**Background**

Probing stations and inspection microscopes look at bare chips and wafers while needles touch them. An ordinary 20x lens sits too close to leave room for the needles. We need a long working distance 20x microscope objective for reflected white light. It is infinity-corrected, used dry and without a cover glass, and works with a 200 mm tube lens. We expect to sell 3,000 a year.

**Goals**

- Magnification of 20x within 2%.
- At least 18 mm of free air between the objective's tip and the specimen.
- Lines 0.9 micrometres apart are separated in green light (550 nm).
- An image circle of at least 21 mm, to fill the camera.
- Wavefront error on the axis below 0.07 wave rms from 486 to 656 nm.
- Factory cost of at most 650 euros.

**Constraints**

- It screws by hand into a nosepiece with the JIS B 7141 thread, 26 mm x 36 threads an inch, right hand. It may enter by 5 mm at most and seats on the flat face around the hole.
- The specimen lies 95 mm from that face, within 0.05 mm, so that focus holds when objectives are changed.
- The optical axis lies within 0.03 mm of the thread's axis.
- Diameter of at most 38 mm, to clear the neighbours on the nosepiece.
- Mass of at most 420 g.
- Users tighten it with up to 0.6 N m. Nothing may slip.
- The stage may be run into the tip with 200 N at one point of the rim. The image must not shift for good.
- It works at 5 to 40 C in dusty rooms and is wiped with tissue and ethanol.

**Design reasoning**

### A 10 mm lens that must focus at 18 mm

The tube lens fixes the focal length: 200 / 20 = 10 mm. Lines 0.9 µm apart need a numerical aperture (NA) of 0.61 x 0.55 / 0.9 = 0.37. I take 0.42, which resolves 0.80 µm. The camera needs a field of 21 / 20 = 1.05 mm, and I take 1.2 mm. For the air gap I take 20 mm, which leaves 2 mm for focusing over the needles.

The light then needs a wide front lens. Its polished edge lies 0.3 mm inside the tip, so the opening is 2 x 20.3 x 0.463 + 1.2 = 20.0 mm. An NA of 0.50 would need 24.6 mm, and larger crystal lenses behind it. I leave that out to save cost.

### The main choices

| Question | Taken | Rejected, and why |
|---|---|---|
| Lens form | strong positive groups in front, negative group at the rear | A plain positive lens of 10 mm focuses at about 10 mm, not 18. A mirror pair reaches the distance, but blocks the middle of the cone and loses contrast. |
| Holding the lenses | each group bonded in a brass cell, all cells in one bore | Lenses fitted straight into the bore: from 20 to 5 C, brass closes on a 23.6 mm glass by 23.6 x 13.5e-6 x 15 = 0.005 mm, which is all the play that centring allows. |
| Body | thread, shoulder and bore on one piece | A separate mount with 0.05 mm of locating play could use 0.025 of the 0.03 mm allowed for the axis. |
| Accuracy | three factory settings | Lenses and cells made close enough to need none would strain the cost limit. |
| Metal | free-cutting brass | Aluminium would save about 210 g, which the limit doesn't ask for, and its threads gall more easily. Stainless steel cuts more slowly. |

### Bending the cone in steps

A front meniscus and a singlet bend the cone gradually. A triplet and two doublets correct colour and make the beam converge. After 21.3 mm of air, a negative doublet makes it parallel, 2 x 10 x 0.42 = 8.4 mm wide. That is eleven lenses, four of them calcium fluoride.

Followed face by face, the edge ray of the axial cone reaches a width of 22.6 mm at the triplet. The seats there are 22.8 mm, the lenses 23.6 mm and the bore 26.4 mm.

Calcium fluoride expands about 12e-6/K more than the glass cemented to it. A flexible cement (5 MPa shear modulus) in a 0.02 mm film sees 5 x 12e-6 x 20 x 11.8 / 0.02 = 0.7 MPa at the rim for a 20 K change.

### One body, two covers

The cell sleeve has a 30.3 mm outside and a 1.95 mm wall. Its cells, except the triplet's, are turned to 26.395 mm, for 0.005 mm of play. As sleeve and cells are both brass, temperature barely changes that play.

The barrel and front sleeve screw on to one M31 x 0.5 thread and are bonded. The barrel stops 0.2 mm short of the nosepiece, so only the body's shoulder seats. Its grip is 34 mm across, with 18 flutes. The covers hide the setting screws and keep hand torque off the optics.

### Clamping metal, not glass

A nose cap presses the nose's flange backward. The force runs through shim, cells and spacer to a retaining ring, and returns through the sleeve. At 1 N m and a friction coefficient of 0.14, the cap gives 1,000 / 4.2 = 240 N. The sleeve's thinnest wall, 0.7 mm at the cap thread's relief, then carries 240 / 60 = 4 MPa.

A stage collision adds up to 200 N. The ring's contact face sees 440 / 78 = 5.6 MPa on average, and nearly three times that on the near side if the bore takes none of the tilt. Where the singlet's cell meets the triplet's, the off-centre load raises the near side to about 14 MPa. Brass yields above 100 MPa. The front glass lies 0.3 mm below the rim.

### Three settings

- **Shim, 0.3 to 0.7 mm:** sets the first air gap, for least spherical aberration.
- **Retaining ring:** moves the stack to the 95 mm distance. Its 0.5 mm pitch gives 0.01 mm for 7 degrees.
- **Three M1.4 screws:** push the triplet's cell sideways by up to 0.15 mm to remove coma. The clamp then holds it.

### Keeping stray light out

The spacer is a blackened cone with eight grooves. The retaining ring lines the path behind it. The rear stop opens 11.5 mm for the 8.4 mm beam, which leans 3.4 degrees at the field's edge.

### Pieces and processes

At 3,000 a year, turning pays. Moulds and dies would not, and could not hold the fits.

| Piece | Material | Process | What it asks of the shape |
|---|---|---|---|
| Cell sleeve | brass C360, bare | turned, cross-drilled, tapped, honed | reliefs where the hone runs out and the screw holes break in |
| Barrel | brass C360, satin chrome | turned, flutes milled | flutes run out at both ends |
| Front sleeve | brass C360, satin chrome | turned | 0.55 mm wall at the thread relief, held in soft jaws |
| Nose, five cells, spacer | brass C360, blackened | turned, fitted outsides diamond-turned | outside, lens bore and seat in one chucking; fitted diameter masked |
| Shim | brass C360, blackened | turned, lapped | two plain parallel faces |
| Nose cap | brass C360, blackened | turned, drilled | lip and thread in one chucking |
| Retaining ring, rear stop | brass C360, blackened | turned, slots milled | 1.5 mm slots for a stock cutter |
| Lenses | glass, calcium fluoride | bought | a rim or flat land to sit on |
| Centring screws | steel | bought, DIN 913 M1.4 x 2 | short enough to stay under the front sleeve at full shift |

### Order of assembly

1. Cement the lens groups. Seat, centre and bond each in its cell, and the front lens in the nose.
2. Bond the barrel on the cell sleeve and screw in the retaining ring.
3. Lower cells and spacer into the bore as one column, on a rod through the mount.
4. Add shim, nose and cap, snug.
5. Choose the shim, set the ring, fit the screws and centre the triplet.
6. Tighten the cap, ease the screws until they only touch, and lacquer.
7. Fit the rear stop, then the front sleeve, and test.

### Check against the brief

| Target | Verdict |
|---|---|
| 20x within 2% | to be tested; focal length estimated at 10.0 mm |
| 18 mm of air | met: 20 mm, and 19.7 with the cap at its forward limit |
| 0.9 µm lines | to be tested; 0.80 µm by formula on the axis |
| 21 mm image circle | to be tested; 1.2 x 20 = 24 mm by formula, with the outermost rays slightly clipped at its edge |
| Axis below 0.07 wave | to be tested; estimated near 0.02 in green, while 486 and 656 nm have yet to be computed |
| 650 euros | not costed, and open until lens and machining prices are summed; served by the modest aperture, one alloy, lathe work and the three settings |
| Thread, 5 mm entry | met only at the nominal 5.0 mm, which is the limit itself; the drawing must tolerance this length downward only |
| 95 mm within 0.05 | to be tested on each objective after the ring is set |
| Axis within 0.03 mm | to be tested; estimated at 0.02 |
| 38 mm diameter | met: 34 mm over the grip |
| 420 g | met: 37 cm³ of brass and 40 g of lenses make about 355 g; rated at 370 g |
| 0.6 N m | met: 0.06 MPa in the barrel's bonded thread, 0.7 MPa in the front sleeve's thinnest wall if it is gripped there; even a weak threadlocker holds over 1 MPa, and brass over 50 in shear |
| 200 N on the rim | to be tested; stresses are low, but a hard corner may dent the rim, and how deep must be worked out before release, against the 0.3 mm down to the glass |
| 5 to 40 C | to be tested; cement stress is 0.7 MPa |
| Dust and ethanol | to be tested; the end lenses are bonded in |

These weak spots remain:

- At the field's edge I expect 0.08 to 0.1 wave, so the corners are softer than the middle.
- The image depends on the 0.005 mm fit, so each bore is gauged and its cells are turned to suit.
- The cap can end only 0.3 mm from its nominal place before it meets a sleeve, and shim and ring share that room. This stays open until the tolerances of lenses and cells are summed against it; if they need more, cap and sleeves must be given more clearance.
- There is no liquid seal, so the objective is wiped and never immersed.

design.py (build123d, millimetres) builds the pieces and their assembly, and ends with product, the parts list, where each made piece names the folder of its shop programs. Its other words: joins: how the copies of a body hold; order: each copy with the way it comes from, and how far; part_of: the larger machine; yearly: how many are made in a year; spec: the ratings, loads, sizes and flows of such a product.

FILE: design.py
"""Long working distance microscope objective, 20x / 0.42, for a 200 mm tube lens."""
from math import copysign, cos, radians, sin, sqrt

from build123d import *


# Heights (_Z) count from the end of the mount thread
PARFOCAL, WORKING_DISTANCE = 95, 20
MOUNT_D, MOUNT_PITCH, SHOULDER_Z = 25.9, 25.4 / 36, 5  # JIS B 7141 objective thread, 26 mm x 36 TPI, less 0.1 of play
TIP_Z = SHOULDER_Z + PARFOCAL - WORKING_DISTANCE
BODY_D = 32.2
EDGE, LEAD_IN = 0.2, 0.4  # broken edges; chamfers that start a thread
FINE_PITCH, RELIEF_W, RELIEF_OVER, RELIEF_UNDER = 0.5, 1.5, 0.1, 0.7  # threads between the pieces, and their reliefs

# Barrel with grip
BARREL_Z, BARREL_CHAMFER = 5.2, 0.5
GRIP_D, GRIP_Z, SEAM_Z = 34, 28.1, 43.2
GRIP_CHAMFER = (GRIP_D - BODY_D) / 2
FLUTES, FLUTE_D, FLUTE_DEPTH = 18, 8, 0.45
FLUTE_CIRCLE_R = (GRIP_D + FLUTE_D) / 2 - FLUTE_DEPTH
BARREL_PLAY, BARREL_THREAD_L, FLOOR_Z = 0.05, 8, 11

# Front sleeve
SLEEVE_TOP_Z, SLEEVE_OPENING, SLEEVE_CHAMFER_W, SLEEVE_CHAMFER_H = 75.6, 26, 1.2, 1
SLEEVE_LIP, SLEEVE_CORNER, SLEEVE_THREAD_L = 0.6, 0.7, 7.5

# Cell sleeve: one body carries the mount thread, the shoulder and the cell bore
MOUNT_CHAMFER = 0.6
MOUNT_RELIEF_D = 24.8
FLANGE_D, FLANGE_PLAY = 29, 0.1  # its rear face is the shoulder
TUBE_D, TUBE_TOP_Z = 30.3, 73.7
TUBE_BORE, BORE_Z, BORE_LEAD_W, BORE_LEAD_L = 26.4, 11.5, 0.1, 0.3  # honed, open to the front
BORE_RELIEF_D, BORE_RELIEF_W = 26.7, 3  # the hone runs out in one, the screw holes break into the other
BAND_D, BAND_L = 31, 14  # M31 x 0.5, centred on the seam
BAND_CORE = BAND_D - FINE_PITCH
SPIGOT_D, SPIGOT_L = 28.5, 4.5  # M28.5 x 0.5 for the nose cap
SCREWS, SCREW_D, SCREW_PITCH, SCREW_L, SCREW_KEY = 3, 1.4, 0.3, 2, 0.7  # DIN 913 M1.4 x 2

# Rear stop, and the retaining ring on which the stack stands
STOP_D, STOP_Z, STOP_L = 20, 0.2, 5  # M20 x 0.5
STOP_APERTURE, STOP_LAND, STOP_FLARE_D = 11.5, 1, 14
RING_D, RING_BORE, RING_L = 18, 14, 9.5  # M18 x 0.5; it moves the stack 0.4 each way to set the parfocal length
SLOT_W, SLOT_DEPTH, STOP_SLOT_R = 1.5, 1, 7.5  # spanner slots

# Nose cap, which clamps the stack by the nose's flange
CAP_LIP_Z, CAP_LIP, CAP_BORE, CAP_THREAD_L, CAP_CHAMFER = 74, 0.7, 25.4, 3.5, 0.7
CAP_Z = CAP_LIP_Z - RELIEF_W - CAP_THREAD_L
PIN_D, PIN_R = 1, 13.6  # two holes for a pin spanner

# Nose
NOSE_D, NOSE_TIP_D, NOSE_TAPER_L = 25.2, 23.8, 3
FRONT_LENS_D, FRONT_POLISHED_D, FRONT_LENS_SUNK = 22, 20, 0.3
NOSE_CLEAR_D, NOSE_SEAT_L, NOSE_BORE, NOSE_FLARE_L = 21.2, 0.5, 23.2, 2.5
UNDERCUT_D, UNDERCUT_W, NOSE_MOUTH = 24.9, 0.8, 0.5  # they clear the cap's lip and the singlet's rim

# The stack, from the cap's lip backward
CELL_PLAY = 0.005  # on the diameter; each bore is air-gauged, and its cells are diamond-turned to suit it
CENTRING_PLAY, SHIM_PLAY, GLUE_GAP = 0.3, 0.1, 0.1  # on the diameter
CELL_D, CENTRING_D, SHIM_D = (TUBE_BORE - play for play in (CELL_PLAY, CENTRING_PLAY, SHIM_PLAY))
LENS_D, CLEAR_D, REAR_LENS_D, LENS_BEVEL = 23.6, 22.8, 12, 0.15
WELL_W, WELL_DEPTH = 0.25, 0.5  # a cone leads each lens in, and leaves a well for the adhesive beside its rim
CEMENT_T = 0.02  # flexible optical cement, shear modulus 5 MPa at most, which lets the fluoride expand on the glass
SHIM_BORE = 24.4  # the shim is chosen from 0.3 to 0.7 thick for least spherical aberration
SPACER_FRONT_D, SPACER_REAR_D, BAFFLES, BAFFLE_W, BAFFLE_DEPTH = 21, 13, 8, 1, 0.8
STACK = {"Nose": 1.4, "Shim": 0.5, "Singlet cell": 3.6, "Centring cell": 11, "First doublet cell": 8.5,
         "Second doublet cell": 7, "Spacer": 18, "Rear cell": 8.5, "Retaining ring": RING_L}  # lengths (the nose's flange only)
STACK_Z = {name: CAP_LIP_Z - sum(list(STACK.values())[:k + 1]) for k, name in enumerate(STACK)}
SCREW_Z = STACK_Z["Centring cell"] + STACK["Centring cell"] / 2
SCREW_ANGLES = [90 + k * 360 / SCREWS for k in range(SCREWS)]
BORE_RELIEFS_Z = [BORE_Z, SCREW_Z - BORE_RELIEF_W / 2]

# Optical faces from the specimen backward: radius (+ bulges toward the specimen), distance to the next. f = 10, NA 0.42
FACES = [(-38.3, 4.4), (-17, 1.2),  # front meniscus
         (255, 3.6), (-39.1, 0.3),  # singlet
         (72, 5), (-25.7, 1.6), (31.5, 4.5), (-64, 0.3),  # triplet
         (67, 1.5), (25.9, 4.7), (-119, 0.3),  # first doublet
         (22.1, 5.5), (-72, 1.7), (190, 21.3),  # second doublet
         (-38.9, 2), (-14.2, 3), (12.5, 0)]  # negative rear doublet
POLISHED_D = {0: FRONT_POLISHED_D, 13: 22, 16: 10}  # hollow faces that end in a flat land
FLUORIDE = "calcium fluoride crystal"
LENSES = {  # its front face, diameter, six-digit glass code or crystal, grams
    "Front lens": (0, FRONT_LENS_D, 651559, 4.6),
    "Singlet lens": (2, LENS_D, FLUORIDE, 3.6),
    "Triplet front lens": (4, LENS_D, 497816, 5.0),
    "Triplet middle lens": (5, LENS_D, 638424, 5.8),
    "Triplet rear lens": (6, LENS_D, FLUORIDE, 3.9),
    "First doublet front lens": (8, LENS_D, 638424, 3.3),
    "First doublet rear lens": (9, LENS_D, FLUORIDE, 4.2),
    "Second doublet front lens": (11, LENS_D, FLUORIDE, 4.7),
    "Second doublet rear lens": (12, LENS_D, 517642, 2.6),
    "Rear doublet front lens": (14, REAR_LENS_D, 847238, 0.6),
    "Rear doublet rear lens": (15, REAR_LENS_D, 618634, 1.7)}
CELLS = {  # outside diameter, clear diameter of its seat, its lenses from the seat forward
    "Nose": (CELL_D, NOSE_CLEAR_D, ["Front lens"]),
    "Singlet cell": (CELL_D, CLEAR_D, ["Singlet lens"]),
    "Centring cell": (CENTRING_D, CLEAR_D, ["Triplet rear lens", "Triplet middle lens", "Triplet front lens"]),
    "First doublet cell": (CELL_D, CLEAR_D, ["First doublet rear lens", "First doublet front lens"]),
    "Second doublet cell": (CELL_D, POLISHED_D[13], ["Second doublet rear lens", "Second doublet front lens"]),
    "Rear cell": (CELL_D, POLISHED_D[16], ["Rear doublet rear lens", "Rear doublet front lens"])}


def sag(face, d):
    """How far an optical face lies behind its vertex at diameter d."""
    radius, d = FACES[face][0], min(d, POLISHED_D.get(face, d))
    return radius - copysign(sqrt(radius ** 2 - d ** 2 / 4), radius)


def vertex_z(face):
    return TIP_Z - FRONT_LENS_SUNK + sag(0, FRONT_LENS_D) - sum(t for _, t in FACES[:face])


def lens_thickness(face):
    """The film of cement comes off the element in front of it."""
    return FACES[face][1] - CEMENT_T * any(other == face + 1 for other, *_ in LENSES.values())


def lens_bore(cell, length):
    """The corners of a cell's bore from its mouth to the edge of its seat, as (diameter, height over its rear face)."""
    _, clear_d, lenses = CELLS[cell]
    (rear, d), front = LENSES[lenses[0]][:2], LENSES[lenses[-1]][0]
    seat = round(vertex_z(rear + 1) - sag(rear + 1, clear_d) - STACK_Z[cell], 2)
    well = round(min(length, vertex_z(front) - sag(front, d) - STACK_Z[cell]) - WELL_DEPTH, 1)
    bore = d + GLUE_GAP
    return [(bore + 2 * WELL_W, length), (bore, well), (bore, seat), (clear_d, seat)]


def baffles():
    """Diameter and rear wall of each groove in the spacer's cone."""
    length = STACK["Spacer"]
    middles = [length * (k + 1) / (BAFFLES + 1) for k in range(BAFFLES)]
    return [(round(SPACER_REAR_D + (SPACER_FRONT_D - SPACER_REAR_D) * z / length + 2 * BAFFLE_DEPTH, 1), z - BAFFLE_W / 2) for z in middles]


def section(*corners):
    """The half section of a turned piece, from corners given as (diameter, height)."""
    with BuildSketch(Plane.XZ) as sketch:
        with BuildLine():
            Polyline(*[(d / 2, z) for d, z in corners], close=True)
        make_face()
    return sketch.sketch


def band(d, z, length):
    """The half section of a round bore or recess."""
    return section((0, z), (d, z), (d, z + length), (0, z + length))


def groove(root_d, d, z, width):
    """The half section of a groove in an outside diameter."""
    return section((root_d, z), (d, z), (d, z + width), (root_d, z + width))


def rim(part, d, z):
    """The round edge of diameter d at height z."""
    return [e for e in part.edges().filter_by(GeomType.CIRCLE) if abs(2 * e.radius - d) < 1e-4 and abs(e.arc_center.Z - z) < 1e-4]


def make_barrel():
    length, grip, floor = (z - BARREL_Z for z in (SEAM_Z, GRIP_Z, FLOOR_Z))
    thread = length - BARREL_THREAD_L
    with BuildPart() as barrel:
        revolve(section((0, 0), (BODY_D, 0), (BODY_D, grip), (GRIP_D, grip + GRIP_CHAMFER),
                        (GRIP_D, length - GRIP_CHAMFER), (BODY_D, length), (0, length)))
        revolve(band(FLANGE_D + FLANGE_PLAY, 0, floor), mode=Mode.SUBTRACT)  # passes the cell sleeve's flange
        revolve(band(TUBE_D + BARREL_PLAY, floor, length), mode=Mode.SUBTRACT)  # centres it on the cell sleeve
        revolve(band(BAND_CORE, floor, RELIEF_W), mode=Mode.SUBTRACT)  # lets the cell sleeve's step seat
        revolve(band(BAND_D, thread, length), mode=Mode.SUBTRACT)  # cell sleeve's thread
        revolve(band(BAND_D + RELIEF_OVER, thread - RELIEF_W, RELIEF_W), mode=Mode.SUBTRACT)
        chamfer(rim(barrel, BODY_D, 0), BARREL_CHAMFER)
        chamfer(rim(barrel, FLANGE_D + FLANGE_PLAY, floor), EDGE)
        with Locations((0, 0, grip)), PolarLocations(FLUTE_CIRCLE_R, FLUTES):
            Cylinder(FLUTE_D / 2, length, align=(Align.CENTER, Align.CENTER, Align.MIN), mode=Mode.SUBTRACT)
    return barrel.part


def make_front_sleeve():
    length = SLEEVE_TOP_Z - SEAM_Z
    with BuildPart() as sleeve:
        revolve(section((SLEEVE_OPENING, 0), (BODY_D, 0), (BODY_D, length - SLEEVE_CHAMFER_H),
                        (BODY_D - 2 * SLEEVE_CHAMFER_W, length), (SLEEVE_OPENING, length)))
        revolve(band(BAND_CORE, 0, length - SLEEVE_LIP), mode=Mode.SUBTRACT)
        revolve(band(BAND_D, 0, SLEEVE_THREAD_L), mode=Mode.SUBTRACT)  # cell sleeve's thread
        revolve(band(BAND_D + RELIEF_OVER, SLEEVE_THREAD_L, RELIEF_W), mode=Mode.SUBTRACT)
        chamfer(rim(sleeve, BAND_CORE, length - SLEEVE_LIP), SLEEVE_CORNER)
        chamfer(rim(sleeve, BODY_D, 0), EDGE / 2)
    return sleeve.part


def make_rear_stop():
    with BuildPart() as stop:
        revolve(section((STOP_APERTURE, 0), (STOP_D, 0), (STOP_D, STOP_L), (STOP_FLARE_D, STOP_L), (STOP_APERTURE, STOP_LAND)))
        chamfer(rim(stop, STOP_D, 0) + rim(stop, STOP_D, STOP_L), LEAD_IN)
        with BuildSketch():
            with PolarLocations(STOP_D / 2, 2):
                SlotCenterToCenter(STOP_D - 2 * STOP_SLOT_R, SLOT_W)
        extrude(amount=SLOT_DEPTH, mode=Mode.SUBTRACT)
    return stop.part


def make_cell_sleeve():
    relief, seat, spigot = SHOULDER_Z - RELIEF_W, STOP_Z + STOP_L, TUBE_TOP_Z - SPIGOT_L - RELIEF_W
    low, high, ramp = SEAM_Z - BAND_L / 2, SEAM_Z + BAND_L / 2, (BAND_D - TUBE_D) / 2
    with BuildPart() as tube:
        revolve(section((RING_D, 0), (MOUNT_D, 0), (MOUNT_D, SHOULDER_Z), (FLANGE_D, SHOULDER_Z), (FLANGE_D, FLOOR_Z), (TUBE_D, FLOOR_Z),
                        (TUBE_D, low), (BAND_D, low + ramp), (BAND_D, high - ramp), (TUBE_D, high), (TUBE_D, spigot),
                        (SPIGOT_D, spigot), (SPIGOT_D, TUBE_TOP_Z), (TUBE_BORE + 2 * BORE_LEAD_W, TUBE_TOP_Z),
                        (TUBE_BORE, TUBE_TOP_Z - BORE_LEAD_L), (TUBE_BORE, BORE_Z), (RING_D, BORE_Z)))
        revolve(groove(MOUNT_RELIEF_D, MOUNT_D, relief, RELIEF_W), mode=Mode.SUBTRACT)
        revolve(groove(SPIGOT_D - RELIEF_UNDER, SPIGOT_D, spigot, RELIEF_W), mode=Mode.SUBTRACT)
        revolve(band(STOP_D, 0, seat), mode=Mode.SUBTRACT)  # rear stop's thread
        revolve(band(STOP_D + RELIEF_OVER, seat - RELIEF_W, RELIEF_W), mode=Mode.SUBTRACT)
        for z in BORE_RELIEFS_Z:
            revolve(band(BORE_RELIEF_D, z, BORE_RELIEF_W), mode=Mode.SUBTRACT)
        chamfer(rim(tube, MOUNT_D, 0), MOUNT_CHAMFER)
        chamfer(rim(tube, SPIGOT_D, TUBE_TOP_Z), LEAD_IN)
        chamfer(rim(tube, FLANGE_D, SHOULDER_Z) + rim(tube, TUBE_D, FLOOR_Z) + rim(tube, TUBE_D, spigot), EDGE / 2)
        for angle in SCREW_ANGLES:
            with Locations(radial(TUBE_D / 2, angle, SCREW_Z)):
                Hole(SCREW_D / 2, TUBE_D / 4)
    return tube.part


def make_nose_cap():
    lip = CAP_LIP_Z - CAP_Z
    with BuildPart() as cap:
        revolve(section((SPIGOT_D, 0), (TUBE_D, 0), (TUBE_D, lip + CAP_LIP), (CAP_BORE, lip + CAP_LIP), (CAP_BORE, lip), (SPIGOT_D, lip)))
        revolve(band(SPIGOT_D + RELIEF_OVER, CAP_THREAD_L, RELIEF_W), mode=Mode.SUBTRACT)
        chamfer(rim(cap, TUBE_D, lip + CAP_LIP), CAP_CHAMFER)
        chamfer(rim(cap, TUBE_D, 0), EDGE / 2)
        with Locations((0, 0, lip + CAP_LIP)), PolarLocations(PIN_R, 2):
            Hole(PIN_D / 2, CAP_LIP)
    return cap.part


def make_nose():
    length, flange = TIP_Z - STACK_Z["Nose"], STACK["Nose"]
    bore = lens_bore("Nose", length)
    throat = bore[-1][1] - NOSE_SEAT_L
    with BuildPart() as nose:
        revolve(section((NOSE_BORE, 0), (CELL_D, 0), (CELL_D, flange), (NOSE_D, flange), (NOSE_D, length - NOSE_TAPER_L),
                        (NOSE_TIP_D, length), *bore, (NOSE_CLEAR_D, throat), (NOSE_BORE, throat - NOSE_FLARE_L)))
        revolve(groove(UNDERCUT_D, NOSE_D, flange, UNDERCUT_W), mode=Mode.SUBTRACT)
        chamfer(rim(nose, NOSE_BORE, 0), NOSE_MOUTH)
        chamfer(rim(nose, CELL_D, 0) + rim(nose, CELL_D, flange) + rim(nose, NOSE_TIP_D, length), EDGE / 2)
    return nose.part


def make_shim():
    with BuildPart() as shim:
        with BuildSketch():
            Circle(SHIM_D / 2)
            Circle(SHIM_BORE / 2, mode=Mode.SUBTRACT)
        extrude(amount=STACK["Shim"])
    return shim.part


def make_cell(name):
    """A ring whose lens group drops in from the front onto the edge of a seat."""
    (d, clear_d, _), length = CELLS[name], STACK[name]
    with BuildPart() as cell:
        revolve(section((clear_d, 0), (d, 0), (d, length), *lens_bore(name, length)))
        chamfer(rim(cell, d, 0) + rim(cell, d, length), EDGE)
    return cell.part


def make_singlet_cell():
    return make_cell("Singlet cell")


def make_centring_cell():
    return make_cell("Centring cell")


def make_first_doublet_cell():
    return make_cell("First doublet cell")


def make_second_doublet_cell():
    return make_cell("Second doublet cell")


def make_rear_cell():
    return make_cell("Rear cell")


def make_spacer():
    length = STACK["Spacer"]
    with BuildPart() as spacer:
        revolve(section((SPACER_REAR_D, 0), (CELL_D, 0), (CELL_D, length), (SPACER_FRONT_D, length)))
        for d, z in baffles():
            revolve(band(d, z, BAFFLE_W), mode=Mode.SUBTRACT)
        chamfer(rim(spacer, CELL_D, 0) + rim(spacer, CELL_D, length), EDGE)
    return spacer.part


def make_retaining_ring():
    with BuildPart() as ring:
        revolve(section((RING_BORE, 0), (RING_D, 0), (RING_D, RING_L), (RING_BORE, RING_L)))
        chamfer(rim(ring, RING_D, 0) + rim(ring, RING_D, RING_L), LEAD_IN)
        with BuildSketch():
            Rectangle(2 * RING_D, SLOT_W)
        extrude(amount=SLOT_DEPTH, mode=Mode.SUBTRACT)
    return ring.part


def make_lens(name):
    """A lens element, ground to order by an optical shop, with its front vertex at the origin."""
    front, d = LENSES[name][:2]
    thickness = lens_thickness(front)
    with BuildPart() as lens:
        with BuildSketch(Plane.XZ) as sketch:
            with BuildLine():
                for face, z in ((front, 0), (front + 1, -thickness)):
                    polished = POLISHED_D.get(face, d)
                    arc = ThreePointArc(*[(k * polished / 4, z - sag(face, k * polished / 2)) for k in range(3)])
                    if polished < d:
                        Line(arc @ 1, (d / 2, z - sag(face, d)))
                Line((d / 2, -sag(front, d)), (d / 2, -thickness - sag(front + 1, d)))
                Line((0, 0), (0, -thickness))
            make_face()
            chamfer(sketch.vertices().group_by(Axis.X)[-1], LENS_BEVEL)
        revolve()
    return lens.part


def make_centring_screw():
    with BuildPart() as screw:
        Cylinder(SCREW_D / 2, SCREW_L, align=(Align.CENTER, Align.CENTER, Align.MAX))
        chamfer(rim(screw, SCREW_D, -SCREW_L), EDGE)
        with BuildSketch():
            RegularPolygon(SCREW_KEY / 2, 6, major_radius=False)
        extrude(amount=-SCREW_L / 2, mode=Mode.SUBTRACT)
    return screw.part


def outward(angle):
    return [cos(radians(angle)), sin(radians(angle)), 0]


def radial(r, angle, z):
    """A place at radius r whose z axis points outward."""
    return Rot(0, 0, angle) * Location((r, 0, z), (0, 90, 0))


def at(z):
    return Location((0, 0, z))


def lens_in_place(name):
    return at(vertex_z(LENSES[name][0])) * make_lens(name)


if __name__ == "__main__":
    screw = make_centring_screw()
    assembly = Compound(children=[
        at(0) * make_cell_sleeve(),  # Cell sleeve-1
        at(BARREL_Z) * make_barrel(),  # Barrel-1
        at(SEAM_Z) * make_front_sleeve(),  # Front sleeve-1
        at(CAP_Z) * make_nose_cap(),  # Nose cap-1
        at(STOP_Z) * make_rear_stop(),  # Rear stop-1
        at(STACK_Z["Nose"]) * make_nose(),  # Nose-1
        at(STACK_Z["Shim"]) * make_shim(),  # Shim-1
        at(STACK_Z["Singlet cell"]) * make_singlet_cell(),  # Singlet cell-1
        at(STACK_Z["Centring cell"]) * make_centring_cell(),  # Centring cell-1
        at(STACK_Z["First doublet cell"]) * make_first_doublet_cell(),  # First doublet cell-1
        at(STACK_Z["Second doublet cell"]) * make_second_doublet_cell(),  # Second doublet cell-1
        at(STACK_Z["Spacer"]) * make_spacer(),  # Spacer-1
        at(STACK_Z["Rear cell"]) * make_rear_cell(),  # Rear cell-1
        at(STACK_Z["Retaining ring"]) * make_retaining_ring(),  # Retaining ring-1
        *[radial(CENTRING_D / 2 + SCREW_L, angle, SCREW_Z) * screw for angle in SCREW_ANGLES],  # Centring screw
        lens_in_place("Front lens"),  # Front lens-1
        lens_in_place("Singlet lens"),  # Singlet lens-1
        lens_in_place("Triplet front lens"),  # Triplet front lens-1
        lens_in_place("Triplet middle lens"),  # Triplet middle lens-1
        lens_in_place("Triplet rear lens"),  # Triplet rear lens-1
        lens_in_place("First doublet front lens"),  # First doublet front lens-1
        lens_in_place("First doublet rear lens"),  # First doublet rear lens-1
        lens_in_place("Second doublet front lens"),  # Second doublet front lens-1
        lens_in_place("Second doublet rear lens"),  # Second doublet rear lens-1
        lens_in_place("Rear doublet front lens"),  # Rear doublet front lens-1
        lens_in_place("Rear doublet rear lens"),  # Rear doublet rear lens-1
    ])


def brass(name, finish, *threads):
    return {name: {"folder": name.lower().replace(" ", "_"), "material": "brass C360", "finish": finish, "threads": list(threads)}}


def thread(male, d, start, length, pitch=FINE_PITCH):
    return {"male": male, "d": d, "pitch": pitch, "from": [0, 0, start], "to": [0, 0, start + length]}


def bought_lens(face, d, glass, grams):
    faces = [f"R {FACES[k][0]}" + (f" with a flat land from {POLISHED_D[k]}" if k in POLISHED_D else "") for k in (face, face + 1)]
    material, grade = (FLUORIDE, FLUORIDE) if glass == FLUORIDE else ("glass", f"glass {glass}")
    return {"bought": f"coated lens {d} x {lens_thickness(face):g}, {' / '.join(faces)}, {grade}", "material": material, "finish": "clear", "grams": grams}


def put(name, way=(0, 0, -1), travel=TIP_Z):
    return {"put": [name], "from": list(way), "travel": travel}


def mounted_group(cell):
    """The lenses are cemented one on another, seated dry and centred. Adhesive is then fed into the well and wicks round the rim;
    the centring cell takes a paste that stays in the well, so that its wall stands clear of the glass behind the screws."""
    first, *others = CELLS[cell][2]
    return {"group": cell, "steps": [{"put": [f"{first}-1"]}, *[put(f"{lens}-1", FRONT, 15) for lens in others], put(f"{cell}-1", travel=20)]}


def by_the_grip(act, mate, by, curve, source="worked"):
    return {"act": act, "mate": mate, "from": 0, "to": curve[-1][0], "grip": "Barrel-1", "at": [0, -GRIP_D / 2, (GRIP_Z + SEAM_Z) / 2],
            "by": by, "curve": curve, "source": source}


BLACK, FRONT = "blackened brass", (0, 0, 1)
TURNS = 360 * round((SHOULDER_Z - MOUNT_CHAMFER) / MOUNT_PITCH)  # degrees from the first thread to the shoulder
product = {
    "name": "Long working distance microscope objective 20x / 0.42",
    "yearly": 3000,
    "part_of": "microscope",
    "pieces": {
        **brass("Cell sleeve", "brass", thread(True, MOUNT_D, 0, SHOULDER_Z - RELIEF_W, MOUNT_PITCH),
                thread(True, BAND_D, SEAM_Z - BAND_L / 2, BAND_L), thread(True, SPIGOT_D, TUBE_TOP_Z, -SPIGOT_L),
                thread(False, STOP_D, 0, STOP_Z + STOP_L - RELIEF_W), thread(False, RING_D, BORE_Z, STOP_Z + STOP_L - BORE_Z)),
        **brass("Barrel", "satin chrome", thread(False, BAND_D, SEAM_Z - BARREL_Z, -BARREL_THREAD_L)),
        **brass("Front sleeve", "satin chrome", thread(False, BAND_D, 0, SLEEVE_THREAD_L)),
        **brass("Nose cap", BLACK, thread(False, SPIGOT_D, 0, CAP_THREAD_L)),
        **brass("Rear stop", BLACK, thread(True, STOP_D, 0, STOP_L)),
        **brass("Retaining ring", BLACK, thread(True, RING_D, 0, RING_L)),
        **{k: v for name in (*CELLS, "Shim", "Spacer") for k, v in brass(name, BLACK).items()},
        **{name: bought_lens(*lens) for name, lens in LENSES.items()},
        "Centring screw": {"bought": f"DIN 913 set screw M{SCREW_D}x{SCREW_L}", "material": "steel", "finish": "blackened steel", "grams": 0.02,
                           "threads": [thread(True, SCREW_D, 0, -SCREW_L, SCREW_PITCH)]}},
    "joins": [
        *[[f"{lenses[0]}-1", f"{cell}-1", "glue"] for cell, (_, _, lenses) in CELLS.items()],
        *[[f"{a}-1", f"{b}-1", "glue"] for _, _, lenses in CELLS.values() for a, b in zip(lenses, lenses[1:])],  # flexible optical cement
        ["Barrel-1", "Cell sleeve-1", "glue"], ["Front sleeve-1", "Cell sleeve-1", "glue"],  # bonded threads
        *[[f"{name}-1", "Cell sleeve-1", "glue"] for name in ("Retaining ring", "Nose cap", "Rear stop")],  # locking lacquer on the threads
        *[[f"Centring screw-{k + 1}", "Cell sleeve-1", "glue"] for k in range(SCREWS)]],  # locking lacquer once they are set
    "order": [
        *[mounted_group(cell) for cell in CELLS],
        # The cells are stacked on a rod that comes through the mount, and sink into the bore as one column: none cocks or traps air
        {"group": "Column", "steps": [{"put": ["@Rear cell"]}, put("Spacer-1", FRONT), put("@Second doublet cell", FRONT),
                                      put("@First doublet cell", FRONT), put("@Centring cell", FRONT), put("@Singlet cell", FRONT)]},
        {"put": ["Cell sleeve-1"]}, put("Barrel-1"), put("Retaining ring-1"), put("@Column", FRONT),
        # The shim comes in graded thicknesses, and only cap and nose come off to change it; the middle grade is drawn
        put("Shim-1", FRONT), put("@Nose", FRONT), put("Nose cap-1", FRONT),
        # Shim, ring and screws are set in that order under a snug cap. The cap is then tightened on the test stand, the nose held
        # against turning, and the screws are eased until they only touch
        *[put(f"Centring screw-{k + 1}", outward(angle), 5) for k, angle in enumerate(SCREW_ANGLES)],
        put("Rear stop-1"), put("Front sleeve-1", FRONT)],
    "spec": {
        "size": [GRIP_D, GRIP_D, TIP_Z], "grams": 370,
        "mates": [["Cell sleeve-1", "M26x0.706"]],
        "meets": ["ethanol"], "range_c": [5, 40],
        "loads": [{"on": "Nose-1", "newtons": 200, "way": [0, 0, -1], "at": [NOSE_TIP_D / 2, 0, TIP_Z]}],  # the stage run into the tip
        "acts": [  # nosepiece and case lid belong to other ware, so the mount thread has a mate and no joint
            by_the_grip("unscrew the case lid", "case lid", ["plastic lid on the thread and shoulder"], [[0, 100], [10, 10], [TURNS, 5]], "estimated"),
            by_the_grip("lift", "bench", ["weight"], [[0, 0], [1, 3.5], [100, 3.5]]),
            by_the_grip("screw into the nosepiece", "M26x0.706 nosepiece", ["thread friction", "shoulder on the nosepiece"],
                        [[0, 10], [TURNS - 3, 15], [TURNS, 450]]),
            {"act": "wipe the front lens", "mate": "lens tissue", "from": 0, "to": FRONT_POLISHED_D, "grip": "Front lens-1", "at": [0, 0, vertex_z(0)],
             "hold": "Barrel-1", "by": ["moist tissue on the glass"], "curve": [[0, 0], [1, 0.5], [FRONT_POLISHED_D, 0.5]], "source": "estimated"},
            by_the_grip("unscrew from the nosepiece", "M26x0.706 nosepiece", ["shoulder on the nosepiece", "thread friction"],
                        [[0, 430], [3, 15], [TURNS, 10]]),
            by_the_grip("screw the case lid on", "case lid", ["plastic lid on the thread and shoulder"], [[0, 5], [TURNS - 10, 10], [TURNS, 150]], "estimated")]}}
